# Robotic lawn mower for small gardens

**Who and why**
- Owners of lawns up to 500 m² want them kept short without mowing or burying a boundary wire.
- We mould plastic goods for the garden trade. This mower adds a product to our own lines.

**Goals**
- Mow 500 m² within 10 hours, charging included.
- Run 1 hour per charge at an average draw of 50 W.
- Cut at least 160 mm wide.
- Cut at any height from 25 to 50 mm, in steps of 10 mm or finer, set from above without tools.
- Climb 25 % slopes.

**Limits**
- At most 600 x 425 x 315 mm and 12 kg; one person carries it.
- Electronics sealed to IP66: it lives in sun and rain and is hosed down.
- The nose takes a 300 N push, the stop control a 200 N press.

**Safety**
- EN 50636-2-107.
- Blades stand still within 2 s of a stop command or of the mower being lifted.
- Blade tips stay at least 80 mm inside the outline.

**Must fit**
- Our dock: a tongue 60 wide and 26 high, centred 113 mm above ground. Its two spring contacts sit 30 mm apart, 105 mm above ground, and grip blades 8 high and 1.2 thick. It gives 2 A at up to 25.6 V. The mower may arrive 15 mm off line.
- Our battery pack: 21.6 V, 2.55 Ah, 58 x 40 x 70 mm, 450 g, with its socket on one small end. The owner can replace it with a screwdriver.

**Making and cost**
- 150,000 a year; factory cost aim €240.
- Our toolroom builds moulds with straight slides, but no unscrewing cores.
- Line staff fit parts; nothing may need shimming or adjusting.

# The design

## What the lawn asks of the drive

I size the drive at the 12 kg limit, 118 N. A 25 % slope pulls back with 118 x 0.243 = 29 N. Rolling on grass, taken as 8 % of the load, adds 9 N. Two driven wheels of 122.5 mm radius share the 38 N: 38 x 0.1225 / 2 = 2.3 N m each.

The bought gearmotor is rated at 2.5 N m and peaks at 5. It is a 24 V, 20 W brushless motor with an 80:1 reducer. At 38 rpm the mower moves at 0.49 m/s.

The cut is 179 mm wide, so it sweeps 0.179 x 0.49 x 3600 = 316 m² an hour. If overlaps and turns waste half, 500 m² needs 3.2 hours of mowing and three recharges of about 1.5 hours: 7.7 hours.

The pack holds 21.6 x 2.55 = 55 Wh, or 1.1 hours at 50 W. That leaves no power for a second cutting motor.

## Where wheels, disc and tail go

| Question | Chosen | Rejected, and why |
|---|---|---|
| Drive | Two front wheels, two casters | Four driven wheels: two more gearmotors alone add 1.84 kg to 11.2 kg; with wheels in place of the casters, that breaks 12 kg |
| Cutter | One disc with three swinging blades | A rigid bar: a stone meets the whole rotor's energy, while a swinging blade folds back |
| Height setting | Hand-turned cam | A motor and screw: more cost and another drive. A moulded screw and nut: the nut needs an unscrewing core |
| Lift sensing | Casters that drop 10 mm | A floating shell: the covers then need springs and a moving gap |

The wheels stand 340 mm apart. The spindle lies 110 mm behind the axle and the caster swivels 270 mm behind it, 172 mm apart. A caster sweeps about 60 mm round its swivel, which leaves some 30 mm to the blade circle. The blade tips run about 99 mm inside the nearest side of the skirt.

Tall wheels put the axle 122.5 mm up. The motors then lie across the sealed tub, and their trough clears the ground by 96 mm.

## Setting the cut from above

The cutting motor stands in a cup that slides on a vertical rod. A finger on the cup rests on the helical rim of a barrel cam, and the dial turns the cam. The rim rises 40 mm in 320 degrees and is open from above, so its mould opens straight.

A slide loaded off its axis can jam. The guiding sleeve is 42 mm long and the finger sits 26 mm from its rod, so lifting jams only at a friction of 42 / (2 x 26) = 0.8. Lowering, the weight hangs 49 mm away and the limit is 0.43. Self-lubricating bushes, at about 0.1 to 0.25 dry, should stay well under both. The sleeve is reamed right through so that both bushes line up. A second rod only stops rotation, in a slot that absorbs pitch error, so nobody adjusts the rods.

A sprung ball drops into nine holes 40 degrees apart, which gives clicks of 5 mm. I allow 3 N m from a strong hand at the end stop. That puts 3000 / 30.5 = 98 N on the finger. Its root is about 27 x 3.7 mm and 16 mm from the load, so it sees 98 x 16 / 62 = 25 MPa. Damp PA6-GF30 breaks at about 100 MPa, so it carries this even if the sharp root triples the stress.

The disc runs 140 mm below the middle of the sleeve. Nominal bush play of 0.08 mm over 34 mm between bush centres becomes about 0.3 mm there.

## Disc and blades

A 50 W motor drives the disc directly at 2,800 rpm. Its rated 0.15 N m takes 44 W at the shaft. Each blade weighs a little over 2 g and pulls on its pivot with about 15 N. The pivot screws run in metal inserts.

When the motor's bridge sleeps, a resistor brakes the disc from the motor's own voltage, without controller or pack. I estimate 1.5 s to standstill.

## Stopping, lifting and bumping

The red cap stands on two springs and takes 6 N to start moving and 10 N to bottom. Two Hall sensors must both read its magnet as released, so a broken wire stops the mower. After 4 mm the cap's rim lands on the well's floor, which then has to carry the 200 N.

A stop also shorts the wheels' windings, but that alone would let a stopped mower creep on a slope and run into someone. So each gearmotor has a spring-applied brake that holds its rated 2.5 N m at the wheel without power; the slope takes 29 x 0.1225 / 2 = 1.8 N m, and somewhat more on one wheel when the mower stands aslant. Each brake costs money and adds 24 mm, 0.15 kg and, while the mower drives, 1.5 W.

Both casters hanging for 0.2 s stop the disc. One over a hollow does not. The nose is fixed; a bump shows in the wheel currents and at the inertial sensor.

## Keeping water out

One tub and one lid hold the main board, motors and pack. A 4 mm silicone cord lies in a 3.2 mm groove, squeezed 20 %, under 14 screws. The hatch's foam goes from 3 to 2 mm. A bellows closes the gap round the sliding cup, and O-rings seal the cam shaft and the motors. A membrane vent equalises pressure.

Camera, display and charging leads plug into three sealed, differently coded M12 sockets in the front wall, so no lead crosses the lid joint. The display and light boards sit outside the tub and are potted. The satellite antenna lies under plastic covers at the top. With the camera on the nose it replaces the boundary wire.

## Docking and pack

The funnel is 94 x 36 mm at its mouth and narrows to about 62 x 28 mm. It catches a 60 mm tongue up to 17 mm off line. Struts behind the socket bear on the tub and carry pushes on the nose. The pack slides up between the casters into a blind-mate plug, behind a hatch with four screws.

## Materials and tools at 150,000 a year

| Pieces | Material | Process, and what it asks |
|---|---|---|
| Shell, nose band, top panel, camera hood and bezel, wheel covers | ASA, for sun | Moulded; draft, even walls |
| Bumper, skirt, blade shield, roller halves | PP, for knocks | Moulded |
| Tub, lid, hatch, wheels | PP-GF30 | Moulded; slides for the motor blocks and sockets |
| Motor cup, disc, caster mounts, charging socket | PA6-GF30 | Moulded; the cup's sleeve is reamed |
| Cam, caster sleeves | Acetal, for sliding | Moulded; the sleeve is drilled |
| Dial, scale ring, dial cover, stop cap | ABS | Moulded |
| Treads | TPE | Moulded over the wheels |
| Wheel hubs | Sintered stainless steel | Pressed along the axis |
| Caster stems | Stainless steel 304 | Rod, threaded and bent |
| Blades | Stainless steel 420 | Stamped, hardened, ground |
| Disc hub | Aluminium 6061-T6 | Turned; seat and bore in one chucking |

The cost aim decides the hand-set height, the bent-rod casters in place of welded forks, and the pressed wheel hubs, whose hexagon and flatted bore need no machining.

## Assembly and service

1. With the tub upright: rods, detent, cam, then the cup with its motor.
2. Gearmotors from the sides, then boards and harness, then the lid, which traps cam and cup.
3. Turned over: bellows, disc hub, shield, pack, hatch, casters.
4. Covers, dial, plugs, nose and skirt.
5. Wheels, and last the disc with its blades.

Slotted ribs in the tub keep the long leads clear of cam and cup, and the cutting motor's lead has a loop for its travel. Blades come off with one screw each.

## Check against the brief

- **500 m² in 10 h:** 7.7 h estimated; to be tested.
- **No boundary wire:** antenna and camera provided; accuracy to be tested.
- **1 h at 50 W:** met with a new pack, 1.1 h by capacity, and still 55 / 53 = 1.04 h if the wheel brakes' 3 W come on top of the 50 W. With all three motors at their rated current (4.1 A) it falls below 40 minutes. What ageing and a reserve for the way to the dock leave has to be measured.
- **Width:** met, 179 mm. **Height:** met, 20 to 60 mm in 5 mm steps, from above.
- **25 % slope:** torque not shown. 2.3 of 2.5 N m leaves less than 10 %, but the rolling drag is a guess, and one wheel takes more when the mower climbs aslant. Measure the drag and work out the motor's heating at that load; if it runs too hot, a stronger gearmotor is needed. Grip to be tested: with two thirds of the weight in front, the treads need a friction of about 0.5, and more uphill as weight moves to the tail.
- **Size and mass:** size met, about 545 x 385 x 285 mm. The model weighs 11.2 kg; whether dropping wheels and contact strip stay within the 0.8 kg left must be checked. The grip under the tail is meant for one person; carrying the mower by it is still to be tried.
- **Blades still in 2 s, and EN 50636-2-107:** missed when the mower is lifted by its nose, which leaves both casters loaded, or by one side, which leaves one: the disc runs on. The drive wheels must drop and sense it as the casters do, and any two of the four hanging must stop the disc; the motors' moving seals and the cost have to be worked out. The model that follows has neither these dropping wheels nor the contact strip asked for below, and it can't be released without them. The rest is to be tested.
- **Tips 80 mm inside:** met, about 99 mm.
- **200 N and 300 N loads:** to be tested.
- **IP66:** to be tested.
- **Dock and pack:** both fit; docking to be tested.
- **Toolroom:** met; straight slides, no unscrewing cores.
- **No shims, no adjusting:** met. A plain scale ring would have to be turned to agree with the dial before its glue sets. A lug on the dial cover keys it, and one of the cover's four screws stands 15 degrees out of the square, so ring and cover each fit one way only.
- **€240:** not costed, which must be done before release. The choices named above serve it.

Of four weak spots I accept two. Potted boards are replaced, not repaired. At the lowest cut the blade shield's lip runs 15 mm above the ground and can touch bumps. A fixed nose senses soft bumps less surely than a moving one, and these may be a child or a pet. This need is missed: the bumper needs a contact strip round its front, clear of the charging mouth, that stops wheels and disc and then lets the mower back away; how far it gives and how its lead enters the tub have to be worked out, and its trigger force has to be tested, in the dock too. The red stop cap is ABS and fades sooner in the sun than the ASA covers. It also turns brittle there, yet must take the 200 N press: this stays open until the cap is changed to ASA, as dial, scale ring and dial cover should be too.

design.py (build123d, millimetres) builds the pieces and their assembly, and ends with product, the parts list, where each made piece names the folder of its shop programs. Its other words: bodies: what moves as one, the first standing still; joins: how the copies of a body hold; joints: a tree, each at 0 in the pose drawn; holds_by: the pair that keeps a setting, or hand, or load; lifted: off the floor for this move; stops: copies that meet at the end of a range; followers: pushed along until they touch; rolls: how it runs on the floor; springs: their two ends; cables: drawn only; order: each copy with the way it comes from, and how far; show: about six seconds of the product at work; along: threaded on before the wire is fixed; slings: cloth or cord fast to two bodies; yearly: how many are made in a year; spec: the ratings, loads, sizes and flows of such a product; drives: what moves each axis. Part 1 of 4:

FILE: design.py
"""Robot lawn mower: two driven front wheels, two casters and one cutting disc. The nose points to -y; +x is the mower's left."""

import math
from functools import cache

from build123d import *


# Axes
WHEEL_R = 122.5  # over the lugs; also the height of the axle
TRACK = 340
DIAL = (-61, 54)
SPINDLE = (0, 110)
CASTER = (86, 270)
CUT_HIGH, CUT_LOW = 60, 20
DIAL_SWEEP = 320
STROKE = CUT_HIGH - CUT_LOW

# Moulding
WALL = 3.5
THIN = 2.5
DRAFT = 1
FINE_DRAFT = 0.6  # ribs, bosses and bores
SHUT_OFF = 3.5  # lean of a window's edge where the mould's halves shut on each other
ROOT_R = 0.8  # at the root of a rib or boss; between two walls the radius is half the wall
GAP = 0.4  # between two covers
EDGE_BREAK = 0.5  # on turned pieces

# Thread-forming screws, ISO 7049: thread, pilot hole, clearance hole, boss
BIG = (3.9, 3.1, 4.4, 8.4)
SMALL = (2.9, 2.3, 3.3, 6.2)

# Upper shell: the left half from nose to tail, as control points of three rings
SEAM_Z = 168
WAIST = [(0, -178, SEAM_Z), (68, -177, SEAM_Z), (130, -166, SEAM_Z), (178, -151, SEAM_Z), (191, -123, SEAM_Z), (190, -65, SEAM_Z), (190, -2, 165), (190, 62, 162),
         (189, 127, 163), (179, 191, 167), (164, 257, 171), (148, 320, 175), (115, 360, 177), (57, 366, 177), (0, 366, 177)]
CREASE = [(0, -165, 194), (62, -164, 195), (119, -156, 198), (158, -136, 208), (168, -105, 239), (170, -60, 268), (172, -1, 281), (174, 64, 271),
          (171, 129, 246), (163, 192, 230), (150, 254, 225), (136, 312, 223), (105, 351, 222), (54, 358, 221), (0, 358, 221)]
OPENING = [(0, -85, 229), (42, -85, 229), (82, -82, 230), (112, -67, 232), (129, -38, 234), (134, -3, 236), (136, 41, 237), (135, 88, 239),
           (132, 141, 240), (125, 196, 240), (115, 250, 239), (102, 296, 238), (78, 323, 237), (39, 331, 237), (0, 332, 237)]
FLANK_LEAN = [3, 3, 3.5, 4, 3.5, 3, 3, 3, 3.5, 4, 4, 4, 3.5, 3, 3]
FLANK_KNEE = [0.5, 0.5, 0.5, 0.5, 0.6, 0.85, 0.9, 0.8, 0.65, 0.5, 0.5, 0.5, 0.5, 0.5, 0.5]
TOP_CROWN = [6, 7, 7, 5, 0, -6, -9, -8, -1, 2, 3, 4, 5, 5, 5]
CREASE_BLEND, OPENING_BLEND = 6, 3
LIP_BLEND = 2  # in both inside corners of the lip round the opening
ARCH_R, ARCH_BEVEL, ARCH_BEVEL_DEPTH, ARCH_X = 133, 8, 1.6, 160
STYLE_LINE = [(0, -158), (55, -157), (100, -147), (128, -129), (140, -100), (143, -55), (145, 0)]
STYLE_WIDTH, STYLE_DEPTH = 1.6, 0.6
LEDGE_Z, LEDGE_WIDTH = 223, 27  # the ledge that the top panel is screwed to
SHELL_POSTS = [(104, -124, 196), (146, 160, 216), (49, 338, 210)]  # x, y and foot of each pair of posts

# Top panel
PANEL_FOOT_Z, PANEL_GAP = 225, 1
SHOULDER_IN = [14, 14, 14, 13, 12, 11, 10, 10, 10, 10, 12, 21, 32, 37, 38]
TOE = (0.65, 0.12)  # the cove between the rim and the plateau: how far in and how far up it lies, as shares of the shoulder
DOME_Z, DOME_Y, DOME_FALL, DOME_ROLL = 264, 240, 23, 7  # the crown; its fall 300 along and 120 across
DECK_Z, DECK_X, DECK_Y, DECK_R = 245, (-20, 118), (-40, 134), 18
PLINTH_X, PLINTH_Y, PLINTH_R = (22, 117), (-26, 40), 14  # carries the deck on where the dome falls away
TURRET_R, TURRET_Z = 94, 256
VENT_COUNT, VENT_PITCH, VENT_WIDTH, VENT_LENGTH, VENT_Y, VENT_SLANT = 22, 4.2, 1.9, 12, -74.5, 25
PANEL_POSTS = [(62, -62), (112, 158), (74, 298)]
DISPLAY, DISPLAY_SIZE, DISPLAY_R = (84, 32), (66, 62), 10
SCREEN_Y, SCREEN_SIZE = 43, (54, 29)
KEY_Y, KEY_PITCH, KEY_SIZE = 14, 19.5, 13
KEY_SWITCH, KEY_GAP = 5.1, 0.5  # height of a tact switch, and the play above it
KEYPAD_SIZE, KEYPAD_MAT, KEYPAD_SQUEEZE = (59, 20), 0.8, 0.55  # its rim is squeezed so much at either end
FOIL = 1.5
STOP, STOP_SIZE, STOP_R, STOP_TOP = (82, 89), (58, 38), 9, 258.5
STOP_FLOOR, STOP_TRAVEL, STOP_POST_X, STOP_POST_D = 238, 4, 17, 7.8
STOP_GUIDE_Z, STOP_GUIDE_D, STOP_PLAY = (226, 251), 12, 0.4  # greased, and long enough for a blow on the cap's end
STOP_DRAIN = (21, 12)  # beside the board's tongue
STOP_MAGNET = (8, 4)  # south pole down; gives its two Hall sensors 21 mT released and 37 at half its travel
DISPLAY_BOARD_Z = 231
DISPLAY_SCREWS = [(54, -5), (98, -5), (54, 28), (114, 28), (54, 64), (114, 64)]
DISPLAY_BOARD = [(-35, -42), (20, -42), (20, -34), (35, -34), (35, 37), (5, 37), (5, 64), (-9, 64), (-9, 37), (-35, 37)]  # from the display's centre; its tongue lies under the stop cap
TRAY_WALL, TRAY_GAP, TRAY_LEDGE, DISPLAY_RESIN_Z = 1.2, 0.3, 0.6, 225.5  # the board closes a tray under the deck, which is filled with resin over its plugs
SOUNDER, SOUNDER_Z, SOUNDER_D, SOUNDER_HIGH, SOUNDER_BOLT = (20, -42), 230, 23, 8, 15.5  # hangs behind the slots

# Dial, its cover and the light ring
RING_R, RING_HIGH = 98, 5
COVER_R, COVER_RIM_Z, COVER_TOP_R, COVER_TOP_Z = 97, 268, 53, 285
SCALE_R, SCALE_Z, TICK_R, TICKS = 45, 275, 41, 33
SCALE_SEAT_R, SCALE_GATE_R = 37, 33  # the scale ring lies on its seat outside its gate, whose vestige hangs free
SCALE_KEY, SCALE_KEY_WAY = (3, 0.8), 70  # width and height of the lug that the ring fits over, in the gap between the scale's ends
KNOB_R, GRIP_SIZE, GRIP_Z = 25, (12, 47), 285
COVER_POST_R, LED_BOARD_R, LED_SCREW_R, LED_BOARD_Z = 62, (74, 87), 78, TURRET_Z + 0.6  # the LEDs shine sideways into the ring
COVER_POST_ANGLES = (60, 135, 225, 315)  # the first stands 15 out of the square, so that the cover fits one way only
DAM_R, LIGHT_RESIN_Z = (71, 73), 262  # the light board lies in milky resin between a dam and the ring

# Nose: height, and how far the skin stands out from the waist at the front and at the sides
NOSE = [(SEAM_Z, 0, 0), (140, 1.5, 2), (112, 0, 3.2), (94, -1.5, 3.5), (78, 2, 3.6), (66, -1, 0)]
BAND_EDGE, BAND_R = [(0, 158), (143, 158), (172, 90), (205, 90)], 17
NOSE_SHELF_Y, BAND_SHELF_Z, BUMPER_SHELF_Z = (-130, -109), 160, 154.5
NOSE_SCREWS = [(38, -117), (90, -117)]
DRIVER_WAY = 9  # through the shelves to the shell's screws
PORT_Z, PORT_SIZE, MOUTH_SIZE, THROAT_SIZE = 113, (102, 43), (94, 36), (63, 29)
THROAT_Y, PORT_BACK_Y, PORT_EAR = -162, -138, (60, -160)
CONTACT_X, CONTACT_Z, CONTACT_SIZE = 15, 105, (1.2, 10)  # the size is its shank's
STRUT_Z, GUSSET_X = 120.5, 112  # the socket's struts bear on the tub, and gussets tie the bumper's corners to its shelf

# Skirt: height; how far it stands out from the waist at the tail, at the sides and at the front of the raised panel behind the wheel; and the share of the waist's taper that this panel doesn't follow
SKIRT = [(150, -4, -1.5, -1.5, 0), (142, -9, -5, -1.8, 0), (115, -5.5, -1, -1.2, 0.35), (88, 0, 5, -0.6, 0.8), (67, 1, 6, 0, 0.8)]  # the panel's front has draft
SKIRT_STEP_Y, SKIRT_DROP = 192, 9
SKIRT_SCREWS = [(137, 190), (137, 250)]
COMB_COUNT, COMB_PITCH, COMB_Y, COMB_Z = 15, 14, 318, (104, 90)
PLAQUE_SIZE, PLAQUE_Z = (124, 34), 118

# Camera hood
HOOD_Z, HOOD_HALF, HOOD_SEAM_Y, HOOD_FRONT_Y, HOOD_TOP_Y, HOOD_BACK_Y = (196, 246), (34, 25), -141, -150, -130, -112
WINDOW_Z, WINDOW_HALF, LENS_Z = (212, 230), (22, 19.5), 222
STRIP_Z, STRIP_SIZE = 239.5, (44, 4.4)  # the light strip on the brow
HOOD_SILL_Z = 203  # where the bezel leaves the shell
HOOD_EAR, CAMERA_GLAND = (43, -122), (-16, 214)

# Drive wheel, along its axis from the middle of the tread
TREAD_HALF, TREAD_R, RIDGE_R, LUGS, LUG_PHASE = 18, 114.5, 118, 16, 12
LUG_ROOT, LUG_TIP = 11, 5.5
RIM_R, DISH_R, HUB_Z = 109, 96, (-20, 4)
CAP_R, CAP_CENTRE_R, STAR_TIP_R, STAR_ROOT_R, STAR_ANGLES = 97.8, 30.5, 85, 54, (0, 19, 25)
STAR_PHASE, CAP_WALL = 69, 2.2
WHEEL_HUB_FLATS, WHEEL_HUB_D, WHEEL_HUB_Z = 19, 17.2, (-18, 0)  # the steel hub that is moulded in: a hexagon with round ends

# Tub and lid but for the underside
TUB_WALL, TUB_HALF, TUB_Y, TUB_R, TUB_LEAN, FLOOR_Z, RIM_Z = 4, 125, (-105, 312), (30, 45), 1.5, 110, 180
FLANGE, FLANGE_DEPTH, SEAL_LINE, SEAL_D, SCREW_LINE = 9, 6.2, 3.4, 4, 12
LID_SCREWS_SIDE, LID_SCREWS_END = (-62, 58, 128, 220), (-64, 0, 64)
LID_Z, BULKHEAD_Y, GATE_TAB = 214, 231, (32, 325)
WELL_R, WELL_Y, WELL_Z, CUP_HOLE_R = 112, 36, 124, 38.5
BLOCK_SIZE, BLOCK_X, BLOCK_BOLT = 70, (121, 142), 28.5
HATCH_Y, HATCH_SIZE, HATCH_BOLT, HATCH_SEAT_Z = 269, (94, 72), (39, 28), 114
BAY_SIZE, BAY_Z, PAD_SIZE, BATTERY_SIZE = (61, 43), 187, (44, 16, 3), (58, 40, 70)  # the pack has 1.2 a side at the top of the bay
BATTERY_SOCKET_Y, BATTERY_SOCKET = -10, (16, 8, 8)  # on top of the pack, facing up
BATTERY_PLUG, BATTERY_PLUG_Z, BATTERY_PLUG_BOLT = (21, 13), (186, 197), 17  # hangs in the bay's roof: the pack plugs itself in as it goes home
PRY_NOTCH = (16, 10, 3)  # behind the hatch
HATCH_GASKET, HATCH_GROOVE = (5, 3), (6, 2)  # width and height; the gasket is closed-cell EPDM sponge
MAIN_BOARD, MAIN_BOARD_SIZE, MAIN_BOARD_Z = (0, -63), (204, 68), 126
MAIN_BOARD_SCREWS = [(x, y) for x in (-92, 0, 92) for y in (-27, 27)]
SERVICE_PORT, SERVICE_SIZE = (-102, -46), (20, 16)
ANTENNA, GROUND_PLANE_R, GROUND_PLANE_Z, GROUND_PLANE_BOLT = (0, 200), 48, 196, 41
FEED_X, FEED_Z, FEED_D = {"Camera": -16, "Display": 16, "Charge": 62}, 143, 12  # sealed sockets M12 x 1 (IEC 61076-2-101) in the front wall
VENT_D, VENT = 12, (-70, 236)
DISPLAY_LEAD, CAMERA_LEAD, CHARGE_LEAD, CHARGE_APART = 4.5, 3, 2.2, 1.6
FORK_Y, FORK_Z = (150, 56), 160  # slotted ribs that keep the long leads off cam and carrier
FORK_SLOTS = {"battery": (102, 4), "left lift": (110, 2.5), "antenna": (-102, 1.8), "right lift": (-110, 2.5)}  # x, and the lead's diameter
SENSOR_SIZE, SENSOR_BOLT, SENSOR_EAR = (14, 16, 8), 12, 2

# Gearmotor: 42 brushless motor with planetary reducer, and a brake 24 long at its back
GEAR_D, GEAR_LENGTH, GEAR_FLANGE, AXLE_D, AXLE_FLAT = 42, 124, (66, 4), 12, 5
TROUGH_D = GEAR_D + 2.4 + 2 * TUB_WALL  # outside

# Cutting unit at its highest
CUP_R, CUP_Z, SLEEVE_Z, CUFF_Z = 35, (88, 208), (180, 222), 82
ROD_D, ROD_R, ROD_Z, ROD_ANGLES = 8, 49, (130, 230), (-30, 90)  # from the finger: the rod 26 beside it guides, the other only stops the cup turning
BUSH, SLEEVE_D = (8.08, 10, 8), (16, 14.6)  # a bush flush with each end of the guiding sleeve, which is reamed H7 through; pressed in, its bore is 8 D11
SLEEVE_BORE, SLEEVE_SLOT = 8.6, 9.6  # the other sleeve at its foot: a slot that points to the guiding rod
SLEEVE_WEB, WEB_ROOT_R, WEB_ANGLES = 4, 1.5, (-8, 18)  # two webs box each sleeve to the cup; they meet it at these angles from the sleeve, clear of the well's ribs
CAM_R, CAM_Z, CAM_FLOOR, FINGER = (29, 32), 132, 3, 4
CAM_PIN_R, CAM_SHAFT_R, CAM_SHOULDER_Z, CAM_TOP_Z, CAM_FLAT = 9.8, 8, 215.6, 271, 6
CAM_PLAY, CAM_KEY = 0.5, 21  # its shoulder's play under the lid; how far its flat reaches into the dial
DETENT_R, DETENT_STEPS, BALL_D, DETENT_HOLE = 22, 9, 6, 4.6
BOOT_R, BOOT_FOLDS, BOOT_WALL, BOOT_BOLT_R, BOOT_BOLTS = (39.5, 52.5), 5, 0.8, 64, 6
BOOT_FLANGE, BOOT_BEAD = 1.5, 0.45  # the bead on its flange is squeezed flat
CUFF_R, CUFF_BAND = (CUP_R - 0.3, CUP_R + 1.5), (0.6, 5)  # the cuff is stretched onto the cup, and a band squeezes it
MOTOR_D, MOTOR_LENGTH, MOTOR_BOLT_R, MOTOR_PEG = 58, 62, 19, 3
SHIELD_R, SHIELD_Y, SHIELD_LIP_Z, SHIELD_Z = 123, (-24, 82), 55, 83
SHIELD_DISH_R, SHIELD_DISH_Z, SHIELD_BOLT_R = (24.5, 37, 55.5), 75.5, 30.5  # its middle is dished, and hangs on bosses of its own
DISC_R, BLADE_R, BLADE_PIVOT_R, BLADE_SIZE = 75, 89.5, 66, (18, 0.6)
HUB_R, HUB_BOLT_R, HUB_SEAT_Z = 22, 15.5, 70
DISH_LEAN = 58  # of the disc's dished middle, from the spindle

# Caster
ROLLER_R, ROLLER_HALF, TRAIL, STEM_D, STEM_BEND, STEM_SIDE = 38, 29, 20, 8, 12, 41
STEM_RUN_Z, STEM_TOP_Z, STEM_DROP, STEM_THREAD, STEM_COLLAR_Z = 84, 171, 10, 12, 97
MOUNT_R, MOUNT_BOLT_R, MOUNT_Z = 28.5, 22.5, 103
SWIVEL_BEARING, MOUNT_BEARINGS, GLUED_SEAT_R = (12, 21, 5), (118.5, 145), 10.56  # 6801; the mount's seats have room for retaining compound
STEM_BORE, SPRING_CUP = 8.3, (12, 15.6, 12)  # the stem slides in an acetal sleeve, whose foot is a cup for its spring
BEARING, SEAT_R, SEAT_LAND = (8, 22, 7), 10.955, 2.8  # 608; the roller's seat grips on a land without draft, and collar and nut keep both bearings in
ROLLER_BEARING_Z, COLLAR_SIZE, COLLAR_BORE, SPACER_SIZE = 11, (12.5, 6), 8.1, (12, 1.5)
BOARD = 1.6
WASHER = {4: (4.3, 9, 0.8), 5: (5.3, 10, 1), 8: (8.4, 16, 1.6)}

UP = (Align.CENTER, Align.CENTER, Align.MIN)
X, Y, Z = Vector(1, 0, 0), Vector(0, 1, 0), Vector(0, 0, 1)


def slope(angle):
    return math.tan(math.radians(angle))


def polar(r, angle, centre=(0, 0)):
    return (centre[0] + r * math.cos(math.radians(angle)), centre[1] + r * math.sin(math.radians(angle)))


def pairs(places):
    """Each place on the left, and its twin on the right."""
    return [(side * p[0], *p[1:]) for p in places for side in (1, -1)]


def ring_of(r, count, start=0, centre=(0, 0)):
    return [polar(r, start + 360 * k / count, centre) for k in range(count)]


CAM_WAY = math.degrees(math.atan2(DIAL[1] - SPINDLE[1], DIAL[0] - SPINDLE[0]))
RODS = [polar(ROD_R, CAM_WAY + angle, SPINDLE) for angle in ROD_ANGLES]
BOOT_WAY = CAM_WAY + 180 / BOOT_BOLTS
BOOT_SCREWS = ring_of(BOOT_BOLT_R, BOOT_BOLTS, BOOT_WAY, SPINDLE)
DETENT = polar(DETENT_R, 180, DIAL)
LID_SCREWS = pairs([(TUB_HALF + SCREW_LINE, y) for y in LID_SCREWS_SIDE]) + [(x, y) for x in LID_SCREWS_END for y in (TUB_Y[0] - SCREW_LINE, TUB_Y[1] + SCREW_LINE)]
HATCH_SCREWS = pairs([(HATCH_BOLT[0], HATCH_Y + side * HATCH_BOLT[1]) for side in (1, -1)])
MOUNT_SCREWS = [p for c in pairs([CASTER]) for p in ring_of(MOUNT_BOLT_R, 3, 270, c)]
BOARD_SCREWS = [(MAIN_BOARD[0] + x, MAIN_BOARD[1] + y) for x, y in MAIN_BOARD_SCREWS]
KEYS = [(DISPLAY[0] + k * KEY_PITCH, KEY_Y) for k in (-1, 0, 1)]
STOP_POSTS = [(STOP[0] + side * STOP_POST_X, STOP[1]) for side in (1, -1)]
SHELF_Z = SKIRT[1][0]
SENSOR_Z = STEM_TOP_Z + 6 + TUB_WALL
SOUNDER_SCREWS = ring_of(SOUNDER_BOLT, 2, 0, SOUNDER)
LED_SCREWS = ring_of(LED_SCREW_R, 3, 90, DIAL)
COVER_SCREWS = [polar(COVER_POST_R, angle, DIAL) for angle in COVER_POST_ANGLES]
BATTERY_PLUG_Y = HATCH_Y + BATTERY_SOCKET_Y
BATTERY_PLUG_SCREWS = pairs([(BATTERY_PLUG_BOLT, BATTERY_PLUG_Y)])
SENSOR_SCREWS = [(x + side * SENSOR_BOLT, y) for x, y in pairs([CASTER]) for side in (1, -1)]


# Drafted features

def peg(at, way, d, length, draft=FINE_DRAFT):
    """A drafted round, d across at its start; it narrows along way, or widens if the draft is negative."""
    plane = Plane(origin=at, z_dir=way)
    return Solid.make_cone(d / 2, d / 2 - length * slope(draft), length, plane) if draft else Solid.make_cylinder(d / 2, length, plane)


def outline(points, radii=0):
    """A closed polygon in the XY plane with rounded corners."""
    radii = radii if isinstance(radii, (list, tuple)) else [radii] * len(points)
    points, corners = [Vector(*p) for p in points], []
    for k, (p, r) in enumerate(zip(points, radii)):
        a, b = (points[k - 1] - p).normalized(), (points[(k + 1) % len(points)] - p).normalized()
        half = math.radians(a.get_angle(b)) / 2
        corners.append((p + a * (r / math.tan(half)), p + (a + b).normalized() * (r / math.sin(half) - r), p + b * (r / math.tan(half))) if r else (p, p, p))
    edges = []
    for k, corner in enumerate(corners):
        edges += [Edge.make_three_point_arc(*corner)] if radii[k] else []
        edges.append(Edge.make_line(corner[2], corners[(k + 1) % len(corners)][0]))
    return Wire(edges)


def widened(points, by):
    """A polygon that runs anticlockwise, with each side moved outward."""
    points = [Vector(*p) for p in points]
    normals = [(b - a).cross(Z).normalized() for a, b in zip(points, points[1:] + points[:1])]
    return [tuple(p + (m + n) * (by / (1 + m.dot(n))))[:2] for p, m, n in zip(points, normals[-1:] + normals, normals)]


def oblong(size, r, grow=0, centre=(0, 0)):
    w, h = size[0] / 2 + grow, size[1] / 2 + grow
    return outline([(centre[0] + i * w, centre[1] + j * h) for i, j in ((1, -1), (1, 1), (-1, 1), (-1, -1))], max(r + grow, 0.3) if r else 0)


def stack(shape, levels, plane=Plane.XY):
    """A solid through levels of (height, growth) of the outline shape(growth)."""
    return Solid.make_loft([shape(grow).moved(Location(plane.offset(z))) for z, grow in levels], ruled=True)


def pad(centre, size, r, z0, z1, grow=0, draft=DRAFT, plane=Plane.XY):
    """A drafted block with rounded corners, of its size at z0; it narrows toward z1."""
    return stack(lambda g: oblong(size, r, g, centre), [(z0, grow), (z1, grow - abs(z1 - z0) * slope(draft))], plane)


def slab(wire, z0, z1, plane=Plane.XY):
    return Solid.extrude(Face(wire).moved(Location(plane.offset(z0))), plane.z_dir * (z1 - z0))


def brick(x, y, z):
    return Solid.make_box(x[1] - x[0], y[1] - y[0], z[1] - z[0], Plane((x[0], y[0], z[0])))


def turned(profile, radii=0, centre=(0, 0)):
    """A profile of (radius, height) revolved about a vertical axis."""
    return Solid.revolve(Face(outline(profile, radii)).moved(Location(Plane.XZ)), 360, Axis.Z).moved(Location((*centre, 0)))


def rib(a, b, z0, z1, thick):
    """A drafted rib from a to b, of its thickness at z0."""
    run = Vector(*b) - Vector(*a)
    return pad((run.length / 2, 0), (run.length, thick), 0, z0, z1, draft=FINE_DRAFT, plane=Plane(origin=(*a, 0), x_dir=run, z_dir=Z))


def inside_corners(part, edges=None):
    """The edges at which two faces of a part meet in a sharp inside corner: all, or those among the given ones."""
    sides = {edge: [] for edge in (part.edges() if edges is None else edges)}
    for face in part.faces():
        for edge in (edge for edge in face.edges() if edge in sides):
            sides[edge].append((face.normal_at(edge @ 0.5), edge % 0.5))
    return ShapeList(edge for edge, pair in sides.items() if len(pair) == 2 and pair[0][0].cross(pair[0][1]).dot(pair[1][0]) > 0.5)


def roots(builder, longer=0):
    """The inside corners that the last feature has left."""
    return inside_corners(builder.part, [edge for edge in builder.edges(Select.LAST) if edge.length > longer])


def rounded(solid, r, axis=Axis.Z):
    """A solid with the edges of its far end along that axis rounded."""
    return solid.fillet(r, solid.faces().sort_by(axis)[-1].edges())


FRONT = Plane(origin=(0, 0, 0), x_dir=X, z_dir=-Y)  # x across, z up; its heights are -y
SIDE = Plane(origin=(0, 0, 0), x_dir=Y, z_dir=X)  # y along, z up; its heights are x


# Sculpted skins. A ring is the list of control points of the left half of a closed, symmetric spline.

def flipped(p):
    return Vector(-p.X, p.Y, p.Z)


def ends(ring):
    return [flipped(ring[1]), *ring, flipped(ring[-2])]


def refined(ring, times=1):
    """The same spline with twice the control points."""
    for _ in range(times):
        p = ends(ring)
        ring = [q for a, b, c in zip(p, p[1:], p[2:]) for q in ((a + b * 6 + c) / 8, (b + c) / 2)][:-1]
    return ring


def tangents(ring):
    p = ends(ring)
    return [(c - a).normalized() for a, c in zip(p, p[2:])]


def outward(ring):
    return [Vector(t.Y, -t.X, 0).normalized() for t in tangents(ring)]


def spread(ring, by, z=None):
    return [Vector(q.X, q.Y, q.Z if z is None else z) for q in (p + n * by for p, n in zip(ring, outward(ring)))]


def spline(ring):
    p, last = ends(ring), len(ring) - 1
    poles = [(p[0] + p[1] * 4 + p[2]) / 6, (p[1] * 2 + p[2]) / 3, *ring[1:-1], (p[-2] * 2 + p[-3]) / 3, (p[-1] + p[-2] * 4 + p[-3]) / 6]
    return Edge.make_bspline(poles, [0, 0, 0, *range(last + 1), last, last, last], 3)


def hoop(ring):
    return Wire([spline(ring), spline([flipped(p) for p in ring])])


def sweep_between(*controls, steps=4):
    """The rings of a Bezier blend from the first control ring to the last."""
    n = len(controls) - 1
    return [[sum((p * (math.comb(n, i) * t ** i * (1 - t) ** (n - i)) for i, p in enumerate(column)), Vector()) for column in zip(*controls)] for t in (k / steps for k in range(steps + 1))]


def sunk(rings, depth):
    """The control rings of the surface that lies depth under that of the given ones, which run from its foot upward and inward."""
    legs = [[t.cross(b - a).normalized() for t, a, b in zip(tangents([(a + b) / 2 for a, b in zip(low, high)]), low, high)] for low, high in zip(rings, rings[1:])]
    legs = [legs[0], *legs, legs[-1]]
    return [[p - (m + n) * (depth / (1 + m.dot(n))) for p, m, n in zip(ring, before, after)] for ring, before, after in zip(rings, legs, legs[1:])]


def toward(ring, other, distance):
    return [p + (q - p).normalized() * distance for p, q in zip(ring, other)]


def skin(bands):
    """A solid of lofted bands of rings, closed by flat ends."""
    faces = [Face(hoop(bands[0][0])), Face(hoop(bands[-1][-1]))]
    for band in bands:
        left = Shell.make_loft([Wire([spline(ring)]) for ring in band], ruled=len(band) == 2).faces()
        faces += [*left, *(face.mirror(Plane.YZ) for face in left)]
    return Solid(Shell(faces))


def height_on(solid, x, y):
    return max(p.Z for p, _ in solid.find_intersection_points(Axis((x, y, 0), Z)))


def vectors(points):
    return [Vector(*p) for p in points]


@cache
def shell_bands(depth):
    """The upper shell's surface, depth under its outside: flank, crease, top, and the lip down to the ledge."""
    waist, crease, opening = vectors(WAIST), vectors(CREASE), vectors(OPENING)
    knee = [w + (c - w - n * (c - w).dot(n)) * k - n * lean for w, c, n, k, lean in zip(waist, crease, outward(waist), FLANK_KNEE, FLANK_LEAN)]
    crown = [(c + o) / 2 + Z * rise for c, o, rise in zip(crease, opening, TOP_CROWN)]
    waist, knee, crease, crown, opening = map(refined, (waist, knee, crease, crown, opening))
    rings = [waist, knee, toward(crease, knee, CREASE_BLEND), crease, toward(crease, crown, CREASE_BLEND), crown, toward(opening, crown, OPENING_BLEND), opening]
    rings = sunk([*rings, spread(opening, -0.5, LEDGE_Z - WALL)], depth)
    lip = [Vector(p.X, p.Y, LEDGE_Z - depth) for p in rings[-1]]
    flank = sweep_between(rings[0], rings[1], rings[1], rings[2], steps=6)
    flank[0] = [Vector(p.X, p.Y, w.Z) for p, w in zip(flank[0], waist)]
    if depth:
        eave, turn = toward(rings[7], rings[5], LIP_BLEND), toward(rings[7], lip, LIP_BLEND)
        return [flank, sweep_between(*rings[2:5], steps=2), sweep_between(rings[4], rings[5], eave), sweep_between(eave, rings[7], turn, steps=2), [turn, lip]]
    turn, heel = toward(opening, lip, OPENING_BLEND), toward(lip, opening, LIP_BLEND)
    return [flank, sweep_between(*rings[2:5], steps=2), sweep_between(*rings[4:7]), sweep_between(rings[6], opening, turn, steps=2), [turn, heel], sweep_between(heel, lip, spread(lip, -LIP_BLEND), steps=2)]


@cache
def shell_form(depth):
    """All that lies under that surface."""
    bands = shell_bands(depth)
    return skin([[spread(bands[0][0], 0.5, SHELF_Z), bands[0][0]], *bands])


def dome_height(x, y):
    return DOME_Z - DOME_FALL * ((y - DOME_Y) / 300) ** 2 - DOME_ROLL * (x / 120) ** 2


@cache
def panel_form(depth, foot=PANEL_FOOT_Z):
    """The top panel's dome, depth under its outside: a flat rim, a cove, and the shoulder of the plateau."""
    opening, middle = vectors(OPENING), Vector(0, DIAL[1], 0)
    on_dome = lambda ring, k=1: [Vector(q.X, q.Y, dome_height(q.X, q.Y)) for q in (middle + (p - middle) * k for p in ring)]
    shoulder = on_dome(refined([p - n * d for p, n, d in zip(opening, outward(opening), SHOULDER_IN)]))
    edge = spread(refined(opening), -PANEL_GAP - 0.3)
    toe = [e + (s - e) * TOE[0] + Z * ((s.Z - e.Z) * (TOE[1] - TOE[0])) for e, s in zip(edge, shoulder)]
    inner = on_dome(spread(shoulder, -6))
    rings = [spread(edge, 0.3, PANEL_FOOT_Z), edge, toe, [(t + s) / 2 for t, s in zip(toe, shoulder)], shoulder, inner, *(on_dome(inner, k) for k in (0.8, 0.6, 0.4, 0.2, 0.08))]
    rings = sunk(rings, depth)
    rings[0] = [Vector(p.X, p.Y, foot) for p in rings[0]]
    rings[-1] = [Vector(p.X, p.Y, dome_height(0, DIAL[1]) - depth + (p.Y - DIAL[1]) * slope(5)) for p in rings[-1]]
    edge_bands = [rings[0:2], sweep_between(*rings[1:4], steps=2)]
    if depth == THIN:  # the inside corner at its edge is blended
        heel, eave = toward(rings[1], rings[0], THIN / 2), toward(rings[1], rings[2], THIN / 2)
        edge_bands = [[rings[0], heel], sweep_between(heel, rings[1], eave, steps=2), sweep_between(eave, *rings[2:4], steps=2)]
    return skin([*edge_bands, sweep_between(*rings[3:6], steps=2), rings[5:]])


@cache
def nose_form(depth, over=0):
    """The skin that nose band and bumper share; over carries it on above and below."""
    waist = refined(vectors(WAIST))
    rings = [[Vector(q.X, q.Y, z) for q in (p + n * (side + (front - side) * n.Y ** 2 - depth) for p, n in zip(waist, outward(waist)))] for z, front, side in NOSE]
    past = lambda ring, way: [[ring, [p + Z * (way * over) for p in ring]]] if over else []
    return skin([band[::-1] for band in past(rings[0], 1)] + [rings[:-1], rings[-2:]] + past(rings[-1], -1))


@cache
def skirt_form(depth, over=0):
    """The skirt's skin: a top band, a waist and a flare, with a raised panel that hangs lower behind each wheel."""
    fine = refined(vectors(WAIST), 3)
    waist = fine[:56:8] + fine[56:]
    clamp, arch_edge = lambda t: min(max(t, 0), 1), min(fine, key=lambda p: abs(p.Y - ARCH_R + 10)).X
    rings = [[p - n * (1 + depth) - Z * GAP for p, n in zip(waist, outward(waist))]]
    for z, tail, side, front, share in SKIRT:
        ring = []
        for p, n in zip(waist, outward(waist)):
            panel = clamp((SKIRT_STEP_Y + 8 + max(z - 88, 0) * 0.25 - p.Y) / 8)
            out = (side + (tail - side) * n.Y ** 2) * (1 - panel) + (front + share * max(arch_edge - p.X, 0) * (p.Y > 0)) * panel
            q = p + n * (out - depth)
            ring.append(Vector(q.X, q.Y, z - SKIRT_DROP * clamp((SKIRT_STEP_Y - p.Y) / 8) * (z == SKIRT[-1][0])))
        rings.append(ring)
    level = lambda ring, z: [Vector(p.X, p.Y, z) for p in ring]
    return [level(rings[0], 190), *rings, level(rings[-1], 20)]


# Covers

def arch(radius):
    return [peg((side * ARCH_X, 0, WHEEL_R), X * side, 2 * radius, 80, 0) for side in (1, -1)]


def arch_bevel(form, angles):
    """Cutters that bevel the edge of both wheel arches."""
    sections = []
    for angle in angles:
        at = lambda r, x: Vector(x, *polar(r, angle, (0, WHEEL_R)))
        reach = lambda r: max(p.X for p, _ in form.find_intersection_points(Axis(at(r, 0), X)))
        low, high = at(ARCH_R, reach(ARCH_R) - ARCH_BEVEL_DEPTH), at(ARCH_R + ARCH_BEVEL, reach(ARCH_R + ARCH_BEVEL))
        low, high = low + (low - high) * 0.3, high + (high - low) * 0.3
        sections.append(Wire.make_polygon([low, high, high + X * 12, low + X * 12]))
    left = Solid.make_loft(sections)
    return [left, left.mirror(Plane.YZ)]


def style_line():
    """The cutter of the fine groove that runs round the nose."""
    path = Edge.make_spline([(-x, y, 0) for x, y in STYLE_LINE[:0:-1]] + [(x, y, 0) for x, y in STYLE_LINE])
    sections = []
    for t in (k / 40 for k in range(41)):
        p, n = max(shell_form(0).find_intersection_points(Axis(path @ t, Z)), key=lambda hit: hit[0].Z)
        n = n if n.Z > 0 else -n
        across = (path % t).cross(n).normalized() * STYLE_WIDTH
        sections.append(Wire.make_polygon([p - n * STYLE_DEPTH, p + n * STYLE_DEPTH + across, p + n * STYLE_DEPTH - across]))
    return Solid.make_loft(sections)


def hood_form(grow, front=HOOD_FRONT_Y, foot=HOOD_Z[0], r=4, lean=0):
    """The camera hood's outside, or with a negative growth its room. Its front may lean back from where it leaves the shell."""
    def section(z):
        t = (z - HOOD_Z[0]) / (HOOD_Z[1] - HOOD_Z[0])
        half = HOOD_HALF[0] + (HOOD_HALF[1] - HOOD_HALF[0]) * t + grow
        back = min(HOOD_BACK_Y - t, HOOD_TOP_Y + (HOOD_Z[1] - z) * slope(31)) + grow
        face = front - grow + (z - HOOD_SILL_Z) * slope(lean)
        return outline([(half, face), (half + 3 * (1 - t), back), (-half - 3 * (1 - t), back), (-half, face)], [r, 1.5, 1.5, r]).moved(Location((0, 0, z)))
    return Solid.make_loft([section(z) for z in (foot, 217, HOOD_Z[1] + grow)], ruled=True)


def turret_relief():
    return peg((*DIAL, LEDGE_Z - 8), Z, 2 * (TURRET_R + 0.6), 70, -SHUT_OFF)


@cache
def make_shell():
    outer, inner = shell_bands(0), shell_bands(WALL)
    posts = [(x, y, z, BIG) for x, y, z in pairs(SHELL_POSTS)] + [(x, y, HOOD_Z[0] + WALL, SMALL) for x, y in pairs([HOOD_EAR])]
    tops = [height_on(shell_form(0), x, y) for x, y, _, _ in posts]
    with BuildPart() as shell:
        add(skin([band[::-1] for band in inner[::-1]] + [[inner[0][0], outer[0][0]]] + outer))
        for (x, y, z, screw), top in zip(posts, tops):
            add((peg((x, y, z), Z, screw[3], top + 5 - z, -FINE_DRAFT) & shell_form(WALL / 2)))
        add([peg((x, y, z), Z, screw[1], top - WALL - 1 - z) for (x, y, z, screw), top in zip(posts, tops)], mode=Mode.SUBTRACT)
        add(arch(ARCH_R), mode=Mode.SUBTRACT)
        add(arch_bevel(shell_form(0), [11 + 7.9 * k for k in range(21)]), mode=Mode.SUBTRACT)
        add(style_line(), mode=Mode.SUBTRACT)
        add(hood_form(GAP, lean=SHUT_OFF), mode=Mode.SUBTRACT)
        add([turret_relief(), peg((*DIAL, TURRET_Z - GAP), Z, 2 * (RING_R + GAP), 30, -DRAFT)], mode=Mode.SUBTRACT)
        opening = spread(vectors(OPENING), -LEDGE_WIDTH, 0)
        add(slab(hoop(opening), LEDGE_Z - 2 * WALL, LEDGE_Z + 1), mode=Mode.SUBTRACT)
        add([peg((x, y, LEDGE_Z - WALL), Z, BIG[2], WALL, 0) for x, y in pairs(PANEL_POSTS)], mode=Mode.SUBTRACT)
    return shell.part


@cache
def panel_body(depth, foot):
    """Dome, control deck and turret, depth under their outside. The deck is sunk at the back and stands on a plinth at the front."""
    area = lambda x, y: ((sum(x) / 2, sum(y) / 2), (x[1] - x[0], y[1] - y[0]))
    plinth = pad(*area(PLINTH_X, PLINTH_Y), PLINTH_R, DECK_Z - depth, DECK_Z - depth - 10, grow=-depth * slope(30), draft=-30)
    deck = pad(*area(DECK_X, DECK_Y), DECK_R, DECK_Z - depth, DECK_Z + 25, grow=depth * slope(25), draft=-40)
    moat = peg((*DIAL, DECK_Z - depth), Z, 2 * (TURRET_R + 3 + depth * slope(30)), 28, -30)
    turret = peg((*DIAL, TURRET_Z - depth), -Z, 2 * (TURRET_R - depth), TURRET_Z - depth - foot, -DRAFT)
    if depth == THIN:
        turret = rounded(turret, THIN / 2)
    if depth == 0:
        deck, moat = (rounded(solid, THIN / 2, -Axis.Z) for solid in (deck, moat))
    return panel_form(depth, foot).cut(deck).cut(moat).fuse(plinth).fuse(turret)


def tray_plan(grow):
    """The display board's outline, round the display's centre."""
    corners = vectors(DISPLAY_BOARD)
    turns = [math.copysign(1, (b - a).cross(c - b).Z) for a, b, c in zip(corners[-1:] + corners, corners, corners[1:] + corners[:1])]
    return outline(widened(DISPLAY_BOARD, grow), [3 + grow * turn for turn in turns])


def tray_room(z0):
    """What the tray's wall encloses, from z0 up to its ledge."""
    ledge = DISPLAY_BOARD_Z + BOARD
    return stack(tray_plan, [(z0, TRAY_GAP + (ledge - z0) * slope(FINE_DRAFT)), (ledge, TRAY_GAP)])


def display_tray():
    """The tray's wall with its ledge, on a foot that lies in the deck and rounds both its roots."""
    lean, wall = (DECK_Z - PANEL_FOOT_Z) * slope(FINE_DRAFT), TRAY_GAP + TRAY_WALL
    above = rounded(stack(tray_plan, [(PANEL_FOOT_Z, lean / 2 - TRAY_LEDGE), (DECK_Z - THIN, -lean / 2 - TRAY_LEDGE)]), ROOT_R)
    middle = stack(tray_plan, [(DECK_Z - 2 * THIN, -2), (DECK_Z + THIN, -2.1)])
    tray = stack(tray_plan, [(PANEL_FOOT_Z, wall), (DECK_Z, wall + lean)]).fuse(stack(tray_plan, [(DECK_Z - THIN, wall + 1.1), (DECK_Z + THIN, wall + 1.2)]))
    return tray.fillet(ROOT_R, inside_corners(tray)).cut(tray_room(PANEL_FOOT_Z), above, middle).moved(Location(DISPLAY))


def stop_bores(grow=0):
    return [peg((*p, STOP_GUIDE_Z[0]), Z, STOP_POST_D + STOP_PLAY + grow, STOP_GUIDE_Z[1] - STOP_GUIDE_Z[0], -FINE_DRAFT) for p in STOP_POSTS]


def wheel_room():
    """Keeps the turret clear of the right wheel."""
    top, side = 2 * WHEEL_R + 3.5, TREAD_HALF + 3 - TRACK / 2
    return peg((side + 10, 0, WHEEL_R), -X, 2 * (top - WHEEL_R), 30, 0) & pad((side - 20, 0), (40, 2 * top), 0, top, LEDGE_Z - WALL, draft=-SHUT_OFF)


def vent_slots():
    places = [Plane(origin=((k - (VENT_COUNT - 1) / 2) * VENT_PITCH, VENT_Y, 0), x_dir=polar(1, VENT_SLANT), z_dir=Z) for k in range(VENT_COUNT)]
    return [pad((0, 0), (VENT_WIDTH, VENT_LENGTH), 0, PANEL_FOOT_Z + 2, DECK_Z, draft=0, plane=place) for place in places]


@cache
def make_top_panel():
    under, board_top, inside = DECK_Z - THIN, DISPLAY_BOARD_Z + BOARD, panel_body(THIN / 2, PANEL_FOOT_Z - 3)
    posts = [(p, z, screw) for places, z, screw in ((pairs(PANEL_POSTS), LEDGE_Z, BIG), (SOUNDER_SCREWS, SOUNDER_Z, SMALL)) for p in places]
    with BuildPart() as panel:
        add(panel_body(0, PANEL_FOOT_Z))
        fillet(inside_corners(panel.part).filter_by(lambda edge: (edge @ 0.5).X < DIAL[0] + TURRET_R), THIN / 2)
        add(pad(DISPLAY, DISPLAY_SIZE, DISPLAY_R, DECK_Z + FOIL, under - 3, grow=2, draft=-15))
        add(panel_body(THIN, PANEL_FOOT_Z - 1), mode=Mode.SUBTRACT)
        fillet(roots(panel, 50).filter_by_position(Axis.Y, DECK_Y[1], DOME_Y), THIN / 2)
        # Seat of the display's bezel, with the openings for screen and keys
        add(pad(DISPLAY, DISPLAY_SIZE, DISPLAY_R, DECK_Z, DECK_Z + 10, grow=0.2, draft=-DRAFT), mode=Mode.SUBTRACT)
        add(pad((DISPLAY[0], SCREEN_Y), SCREEN_SIZE, 3, under - 6, DECK_Z + 1, grow=-1.5, draft=0), mode=Mode.SUBTRACT)
        add([pad(key, (KEY_SIZE, KEY_SIZE), 3, under - 6, DECK_Z + 1, grow=0.3, draft=0) for key in KEYS], mode=Mode.SUBTRACT)
        add(pad(KEYS[1], KEYPAD_SIZE, 4, under, under - 4, grow=0.3, draft=-DRAFT), mode=Mode.SUBTRACT)  # the keypad's flat seat
        # Well of the stop cap, with the board's tray, its collar, two guides and two drains
        add(pad(STOP, STOP_SIZE, STOP_R, STOP_FLOOR - THIN, DECK_Z - 1, grow=0.5 + THIN, draft=-DRAFT))
        fillet(roots(panel), ROOT_R)
        add([display_tray() & inside, pad(STOP, STOP_SIZE, STOP_R, DECK_Z + FOIL, DECK_Z - 1.5, grow=2.2, draft=-15)])
        add(rounded(pad(STOP, STOP_SIZE, STOP_R, STOP_FLOOR, DECK_Z + 10, grow=0.5, draft=-DRAFT), 0.5, -Axis.Z), mode=Mode.SUBTRACT)
        add([peg((*p, STOP_FLOOR - 1), Z * (z - STOP_FLOOR), STOP_GUIDE_D, abs(z - STOP_FLOOR + 1)) for p in STOP_POSTS for z in STOP_GUIDE_Z])
        add(stop_bores(), mode=Mode.SUBTRACT)
        add([peg((STOP[0] + side * STOP_DRAIN[0], STOP[1] + STOP_DRAIN[1], STOP_FLOOR), -Z, 3, THIN, 0) for side in (1, -1)], mode=Mode.SUBTRACT)
        # Screw bosses
        for p, z, screw in posts:
            add(peg((*p, z), Z, screw[3], DOME_Z - z, -FINE_DRAFT) & inside)
            if abs(p[0]) < TURRET_R:  # the outer pair runs into the shoulder
                fillet(roots(panel), ROOT_R)
            add(peg((*p, z), Z, screw[1], min(height_on(panel_form(0), *q) for q in ring_of(screw[1], 6, 0, p)) - THIN - 0.5 - z), mode=Mode.SUBTRACT)
        add([peg((*p, board_top), Z, SMALL[3], under + 0.3 - board_top, -FINE_DRAFT) for p in DISPLAY_SCREWS])
        add([peg((*p, board_top), Z, SMALL[1], under - 1 - board_top) for p in DISPLAY_SCREWS], mode=Mode.SUBTRACT)
        # Turret floor: dam and blind bosses of the light board, holes for the cover's screws, the dial's shaft and the lead
        add(turned([(DAM_R[0], TURRET_Z), (DAM_R[1], TURRET_Z), (DAM_R[1] - 0.1, LIGHT_RESIN_Z + 0.5), (DAM_R[0] + 0.1, LIGHT_RESIN_Z + 0.5)], centre=DIAL))
        fillet(roots(panel), ROOT_R)
        add([peg((*p, LED_BOARD_Z), -Z, SMALL[3], 10.5) for p in LED_SCREWS])
        add([peg((*p, LED_BOARD_Z), -Z, SMALL[1], 8.6, 0) for p in LED_SCREWS], mode=Mode.SUBTRACT)
        add([peg((*p, TURRET_Z), -Z, BIG[2], THIN, 0) for p in COVER_SCREWS], mode=Mode.SUBTRACT)
        add(peg((*DIAL, TURRET_Z), -Z, 96, THIN, 0), mode=Mode.SUBTRACT)
        add(vent_slots(), mode=Mode.SUBTRACT)
        add(wheel_room(), mode=Mode.SUBTRACT)
    return panel.part


def band_cut(grow):
    """The bumper's outline from the front, as a prism."""
    left = [(x + grow * (k == 1) + grow * (k == 2), z + grow) for k, (x, z) in enumerate(BAND_EDGE)][1:]
    points = [*left[::-1], *((-x, z) for x, z in left), (-left[-1][0], 40), (left[-1][0], 40)]
    return slab(outline(points, [0, BAND_R, BAND_R, BAND_R, BAND_R, 0, 0, 0]), 60, 220, FRONT)


def nose_wall():
    return nose_form(0).cut(nose_form(WALL, 5)) & brick((-220, 220), (-220, -100), (40, SEAM_Z - GAP))


def nose_shelf(z):
    """A shelf that reaches back under the tub's rim; it thickens toward the wall for draft."""
    root, (knee, back) = 0.6, NOSE_SHELF_Y
    side = outline([(back, z), (back, z + WALL), (knee, z + WALL), (-190, z + WALL + root), (-190, z - root), (knee, z)])
    plan = outline([(104, back), (27, back), (26, knee), (-26, knee), (-27, back), (-104, back), (-135, -190), (135, -190)], [6, 2, 4, 4, 2, 6, 0, 0])
    notches = [pad((x + math.copysign(10, x), y), (DRIVER_WAY + 20, DRIVER_WAY), 4, z - 5, z + 10, draft=0) for x, y, _ in pairs(SHELL_POSTS[:1])]
    return (slab(side, -140, 140, SIDE) & slab(plan, z - 5, z + 10) & nose_form(WALL / 2, 5)).cut(*notches)


@cache
def make_nose_band():
    with BuildPart() as band:
        add(nose_wall())
        add(band_cut(GAP / 2), mode=Mode.SUBTRACT)
        add(arch(ARCH_R), mode=Mode.SUBTRACT)
        add(arch_bevel(nose_form(0, 25), [154 + 7 * k for k in range(8)]), mode=Mode.SUBTRACT)
        add(nose_shelf(BAND_SHELF_Z))
        add([peg((*p, BAND_SHELF_Z), Z, BIG[2], WALL, 0) for p in pairs(NOSE_SCREWS)], mode=Mode.SUBTRACT)
    return band.part

@cache
def make_bumper():
    top = BUMPER_SHELF_Z + WALL
    with BuildPart() as bumper:
        add(nose_wall())
        add(nose_shelf(BUMPER_SHELF_Z))
        add(band_cut(-GAP / 2), mode=Mode.INTERSECT)
        add(arch(ARCH_R), mode=Mode.SUBTRACT)
        add(pad((0, PORT_Z), PORT_SIZE, 7, 160, 190, grow=0.3, draft=0, plane=FRONT), mode=Mode.SUBTRACT)
        add([peg((*p, top - 1), Z, 10, BAND_SHELF_Z - top + 1) for p in pairs(NOSE_SCREWS)])
        add([peg((*p, BUMPER_SHELF_Z), Z, BIG[2], BAND_SHELF_Z - BUMPER_SHELF_Z, 0) for p in pairs(NOSE_SCREWS)], mode=Mode.SUBTRACT)
        gusset = slab(outline([(NOSE_SHELF_Y[0] - 4, top - 1), (NOSE_SHELF_Y[0] - 4, top - 6), (-180, 80), (-180, top - 1)]), -140, 140, SIDE) & nose_form(WALL / 2, 5)
        add([gusset & pad((side * GUSSET_X, PORT_Z), (2.2, 100), 0, -NOSE_SHELF_Y[0], 180, draft=-FINE_DRAFT, plane=FRONT) for side in (1, -1)])
        for x, y in pairs([PORT_EAR]):
            cross = [pad((x + math.copysign(out, x), PORT_Z), size, 0, -y, 25 - y, draft=-FINE_DRAFT, plane=FRONT) for out, size in ((0, (2.2, 44)), (9, (32, 2.2)))]  # spreads a bump
            add(peg((x, y, PORT_Z), -Y, SMALL[3] + 1, 25, -FINE_DRAFT).fuse(*cross) & nose_form(WALL / 2, 5))
            add(peg((x, y, PORT_Z), -Y, SMALL[1], 12), mode=Mode.SUBTRACT)
    return bumper.part


@cache
def skirt_solid(depth):
    rings = skirt_form(depth)
    return skin([rings[0:2], rings[1:3], rings[2:4], rings[3:6], rings[5:7], rings[6:8]])


@cache
def make_skirt():
    outer, inner = skirt_form(0)[1:-1], skirt_form(WALL)[1:-1]
    bands = lambda rings: [rings[0:2], rings[1:3], rings[2:5], rings[4:6]]
    faces = []
    for band in [*bands(outer), *bands(inner), [outer[0], inner[0]], [outer[-1], inner[-1]]]:
        left = Shell.make_loft([Wire([spline(ring)]) for ring in band], ruled=len(band) == 2).faces()
        faces += [*left, *(face.mirror(Plane.YZ) for face in left)]
    tail = WAIST[-1][1]
    with BuildPart() as skirt:
        add(Solid(Shell(faces)))
        add(brick((-220, 220), (-220, 90), (40, 200)), mode=Mode.SUBTRACT)
        add(arch(ARCH_R + 1), mode=Mode.SUBTRACT)
        add(brick((-220, 220), (80, ARCH_R - 3), (40, WHEEL_R)), mode=Mode.SUBTRACT)
        # Shelf that the tub's bosses stand on, and the comb under it, which is also the carrying grip
        shelf = brick((-200, 200), (SKIRT_SCREWS[0][1] - 14, 400), (SHELF_Z - WALL, SHELF_Z)).cut(stack(tub_plan, [(100, 4), (200, 4)]))
        for k in range(COMB_COUNT):
            x = (k - (COMB_COUNT - 1) / 2) * COMB_PITCH
            fin = slab(outline([(COMB_Y, SHELF_Z), (COMB_Y + 0.6, COMB_Z[0]), (COMB_Y + 24, COMB_Z[1]), (tail + 5, COMB_Z[1] + 4), (tail + 5, SHELF_Z)]), x - 2, x + 2, SIDE)
            shelf = shelf.fuse(fin & rib((x, COMB_Y - 2), (x, tail + 8), SHELF_Z - 1, COMB_Z[1] - 1, 2.6))
        add(shelf & skirt_solid(WALL / 2))
        add([peg((*p, SHELF_Z - WALL), Z, BIG[2], WALL, 0) for p in pairs(SKIRT_SCREWS)], mode=Mode.SUBTRACT)
        add([peg((x, y, SHELF_Z - WALL), Z, DRIVER_WAY, WALL, 0) for x, y, _ in pairs(SHELL_POSTS[2:])], mode=Mode.SUBTRACT)
        add(pad((0, PLAQUE_Z), PLAQUE_SIZE, 8, -tail + 30, -tail - 10, draft=-3, plane=FRONT).cut(skirt_solid(0.8)), mode=Mode.SUBTRACT)
    return skirt.part


def tub_plan(grow):
    half, (front, back) = TUB_HALF + grow, TUB_Y
    return outline([(half, front - grow), (half, back + grow), (-half, back + grow), (-half, front - grow)], [TUB_R[k] + grow for k in (0, 1, 1, 0)])


# Dial and light ring, round their own axis

@cache
def make_light_ring():
    top = TURRET_Z + RING_HIGH
    with BuildPart() as ring:
        add(turned([(RING_R, TURRET_Z), (RING_R - 0.2, top), (COVER_R - 2.8, top), (COVER_R - 2.9, top + 1.5), (COVER_R - 5, top + 1.5), (COVER_R - 5.2, TURRET_Z)]))
    return ring.part


def scale_key(grow=0):
    """The lug on the dial cover's seat, or with growth its room under the scale ring."""
    seat = SCALE_Z - 2
    return spun(pad((SCALE_R, 0), (3, SCALE_KEY[0]), 0, seat - 0.5, seat + SCALE_KEY[1] + grow, grow=grow), SCALE_KEY_WAY)


def dial_cover_profile():
    rim, seat = TURRET_Z + RING_HIGH, SCALE_Z - 2
    return [(COVER_R, rim), (COVER_R - 0.5, COVER_RIM_Z), (COVER_TOP_R, COVER_TOP_Z), (SCALE_R + 0.3, SCALE_Z + 0.5), (SCALE_R + 0.2, seat), (SCALE_SEAT_R, seat), (SCALE_SEAT_R - 0.1, seat - 2.6),
            (14, seat - 2.6), (14, seat - 5), (SCALE_SEAT_R + 2.2, seat - 5), (SCALE_SEAT_R + 2.3, seat - THIN), (SCALE_R + 2.6, seat - THIN), (SCALE_R + 2.7, SCALE_Z - 0.4),
            (COVER_TOP_R + 0.8, COVER_TOP_Z - 3), (COVER_R - 2.8, COVER_RIM_Z - 1.8), (COVER_R - 2.5, rim)]


@cache
def make_dial_cover():
    r = 1.2
    with BuildPart() as cover:
        add(turned(dial_cover_profile(), [0, 1, 1.5, 0, 0, 0, r, 0, 0, r, r, r, 0, r, r, 0]))
        for post in [polar(COVER_POST_R, angle) for angle in COVER_POST_ANGLES]:
            add(peg((*post, TURRET_Z), Z, BIG[3], COVER_TOP_Z - TURRET_Z, -FINE_DRAFT) & peg((0, 0, COVER_TOP_Z - 1.3), -Z, 2 * COVER_TOP_R, 35, -68.6))
            fillet(roots(cover), ROOT_R)
            add(peg((*post, TURRET_Z), Z, BIG[1], 21), mode=Mode.SUBTRACT)
        add(scale_key())
    return cover.part


@cache
def make_scale_ring():
    with BuildPart() as ring:
        with BuildSketch(Plane.XY.offset(SCALE_Z - 2)):
            Circle(SCALE_R)
            Circle(KNOB_R + 0.8, mode=Mode.SUBTRACT)
        extrude(amount=2)
        # A tick for every 1.25 of cutting height, a wide one for every 10
        with BuildSketch(Plane.XY.offset(SCALE_Z)):
            with PolarLocations(TICK_R, TICKS, 90, DIAL_SWEEP, endpoint=True):
                Rectangle(2.6, 1)
            with PolarLocations(TICK_R, STROKE // 10 + 1, 90, DIAL_SWEEP, endpoint=True):
                Rectangle(3.4, 1.8)
        extrude(amount=-0.4, mode=Mode.SUBTRACT)
        add(scale_key(0.2), mode=Mode.SUBTRACT)
    return ring.part


def keyed(r, flat, z0, z1, draft=0):
    """A round with one flat."""
    return peg((0, 0, z0), Z, 2 * r, z1 - z0, draft) & pad((flat - 2 * r, 0), (4 * r, 4 * r), 0, z0, z1, draft=draft)


def cam_shaft_r(z):
    return CAM_SHAFT_R - (z - CAM_SHOULDER_Z) * slope(FINE_DRAFT)


@cache
def make_dial():
    base, top, socket = SCALE_Z - 4.5, SCALE_Z + 0.3, CAM_TOP_Z - CAM_KEY
    with BuildPart() as dial:
        add(turned([(0, base), (KNOB_R + 4, base), (KNOB_R + 4, base + 2.2), (KNOB_R, base + 2.2), (KNOB_R - 0.1, top), (0, top)]))
        add(stack(lambda g: oblong(GRIP_SIZE, 3.5, g), [(top - 1, 0), (GRIP_Z - 1.2, -0.5), (GRIP_Z, -1.7)]))
        fillet(roots(dial), ROOT_R)
        add(pad((0, GRIP_SIZE[1] / 4 + 2), (1.6, 12), 0.7, GRIP_Z - 0.4, GRIP_Z + 1, draft=0), mode=Mode.SUBTRACT)  # the index mark
        # Cored from below, round a socket for the cam's shaft
        hollow = rounded(peg((0, 0, base), Z, 2 * KNOB_R - 5, 2.3), ROOT_R).fuse(rounded(pad((0, 0), GRIP_SIZE, 4, base, GRIP_Z - THIN, grow=-2.4, draft=2), ROOT_R))
        add(hollow, mode=Mode.SUBTRACT)
        boss = peg((0, 0, socket), Z, 2 * CAM_SHAFT_R + 4, GRIP_Z - 1.5 - socket, -FINE_DRAFT)
        add([boss & brick((-20, 20), (-20, 20), (socket, top - 1)), boss & pad((0, 0), GRIP_SIZE, 3.5, top - 2, GRIP_Z, grow=-1.5)])
        fillet(roots(dial), ROOT_R / 2)
        add(keyed(cam_shaft_r(socket) + 0.12, CAM_FLAT + 0.12, socket, top - THIN, FINE_DRAFT), mode=Mode.SUBTRACT)
        add(rounded(pad((0, 0), (GRIP_SIZE[0] - 5.2, 13), 1.5, base, GRIP_Z - THIN), ROOT_R), mode=Mode.SUBTRACT)
    return dial.part


# Stop cap and display, each round its own centre

@cache
def make_stop_cap():
    foot, ceiling, shape = STOP_FLOOR + STOP_TRAVEL, STOP_TOP - THIN, lambda g: oblong(STOP_SIZE, STOP_R, g)
    with BuildPart() as cap:
        add(stack(shape, [(foot, 0), (STOP_TOP - 4, -0.4), (STOP_TOP - 0.7, -2.8), (STOP_TOP, -4.2)]))
        add(stack(shape, [(foot, -2.2), (STOP_TOP - 5, -2.6), (ceiling, -4.6)]), mode=Mode.SUBTRACT)
        # Two guide posts for the springs, and a post for the magnet
        for x in (-STOP_POST_X, STOP_POST_X):
            add(peg((x, 0, STOP_GUIDE_Z[0]), Z, STOP_POST_D, ceiling + 1 - STOP_GUIDE_Z[0], -FINE_DRAFT))
            add(peg((x, 0, STOP_GUIDE_Z[0]), Z, BIG[1], ceiling - STOP_GUIDE_Z[0]), mode=Mode.SUBTRACT)
        add(peg((0, 0, foot + 0.5), Z, STOP_MAGNET[0] + 3.6, ceiling - foot, -FINE_DRAFT))
        add([peg((0, 0, foot + 0.5), Z, STOP_MAGNET[0] + 0.15, STOP_MAGNET[1], 0), peg((0, 0, foot + 0.5), Z, STOP_MAGNET[0] - 1.2, ceiling - foot - 0.5)], mode=Mode.SUBTRACT)
    return cap.part


@cache
def make_bezel():
    with BuildPart() as bezel:
        with BuildSketch():
            RectangleRounded(*DISPLAY_SIZE, DISPLAY_R)
            with Locations((0, SCREEN_Y - DISPLAY[1])):
                RectangleRounded(*SCREEN_SIZE, 3, mode=Mode.SUBTRACT)
            with Locations(*[(x - DISPLAY[0], y - DISPLAY[1]) for x, y in KEYS]):
                RectangleRounded(KEY_SIZE + 0.6, KEY_SIZE + 0.6, 3.3, mode=Mode.SUBTRACT)
        extrude(amount=FOIL)
    return bezel.part


@cache
def make_screen_window():
    with BuildPart() as window:
        with BuildSketch():
            RectangleRounded(SCREEN_SIZE[0] - 0.4, SCREEN_SIZE[1] - 0.4, 2.8)
        extrude(amount=FOIL)
    return window.part


@cache
def make_keypad():
    """Three keys on a mat, whose rim stands on the board and seals under the deck; z = 0 is the top of the mat."""
    room = DECK_Z - THIN - DISPLAY_BOARD_Z - BOARD
    with BuildPart() as keypad:
        add(pad((0, 0), KEYPAD_SIZE, 4, -room - KEYPAD_SQUEEZE, KEYPAD_SQUEEZE, draft=0))
        add([pad((0, 0), KEYPAD_SIZE, 4, *span, grow=-2, draft=0) for span in ((-room - KEYPAD_SQUEEZE, -KEYPAD_MAT), (0, KEYPAD_SQUEEZE))], mode=Mode.SUBTRACT)
        for x in (-KEY_PITCH, 0, KEY_PITCH):
            add(pad((x, 0), (KEY_SIZE, KEY_SIZE), 3, 0, THIN + FOIL + 0.4, draft=2))
            add(peg((x, 0, -KEYPAD_MAT), -Z, 4, room - KEYPAD_MAT - KEY_GAP - KEY_SWITCH, 3))
    return keypad.part


# Camera

@cache
def make_camera_hood():
    with BuildPart() as hood:
        add(hood_form(0))
        add(rounded(hood_form(-THIN, HOOD_FRONT_Y, HOOD_Z[0] - 1, 2), THIN / 2), mode=Mode.SUBTRACT)
        add(brick((-60, 60), (-170, HOOD_SEAM_Y), (180, 260)), mode=Mode.SUBTRACT)
        for x, y in pairs([HOOD_EAR]):
            add(pad((x - math.copysign(1.5, x), y), (13, 11), 2, HOOD_Z[0], HOOD_Z[0] + WALL))
            add(peg((x, y, HOOD_Z[0]), Z, SMALL[2], WALL, 0), mode=Mode.SUBTRACT)
    return hood.part
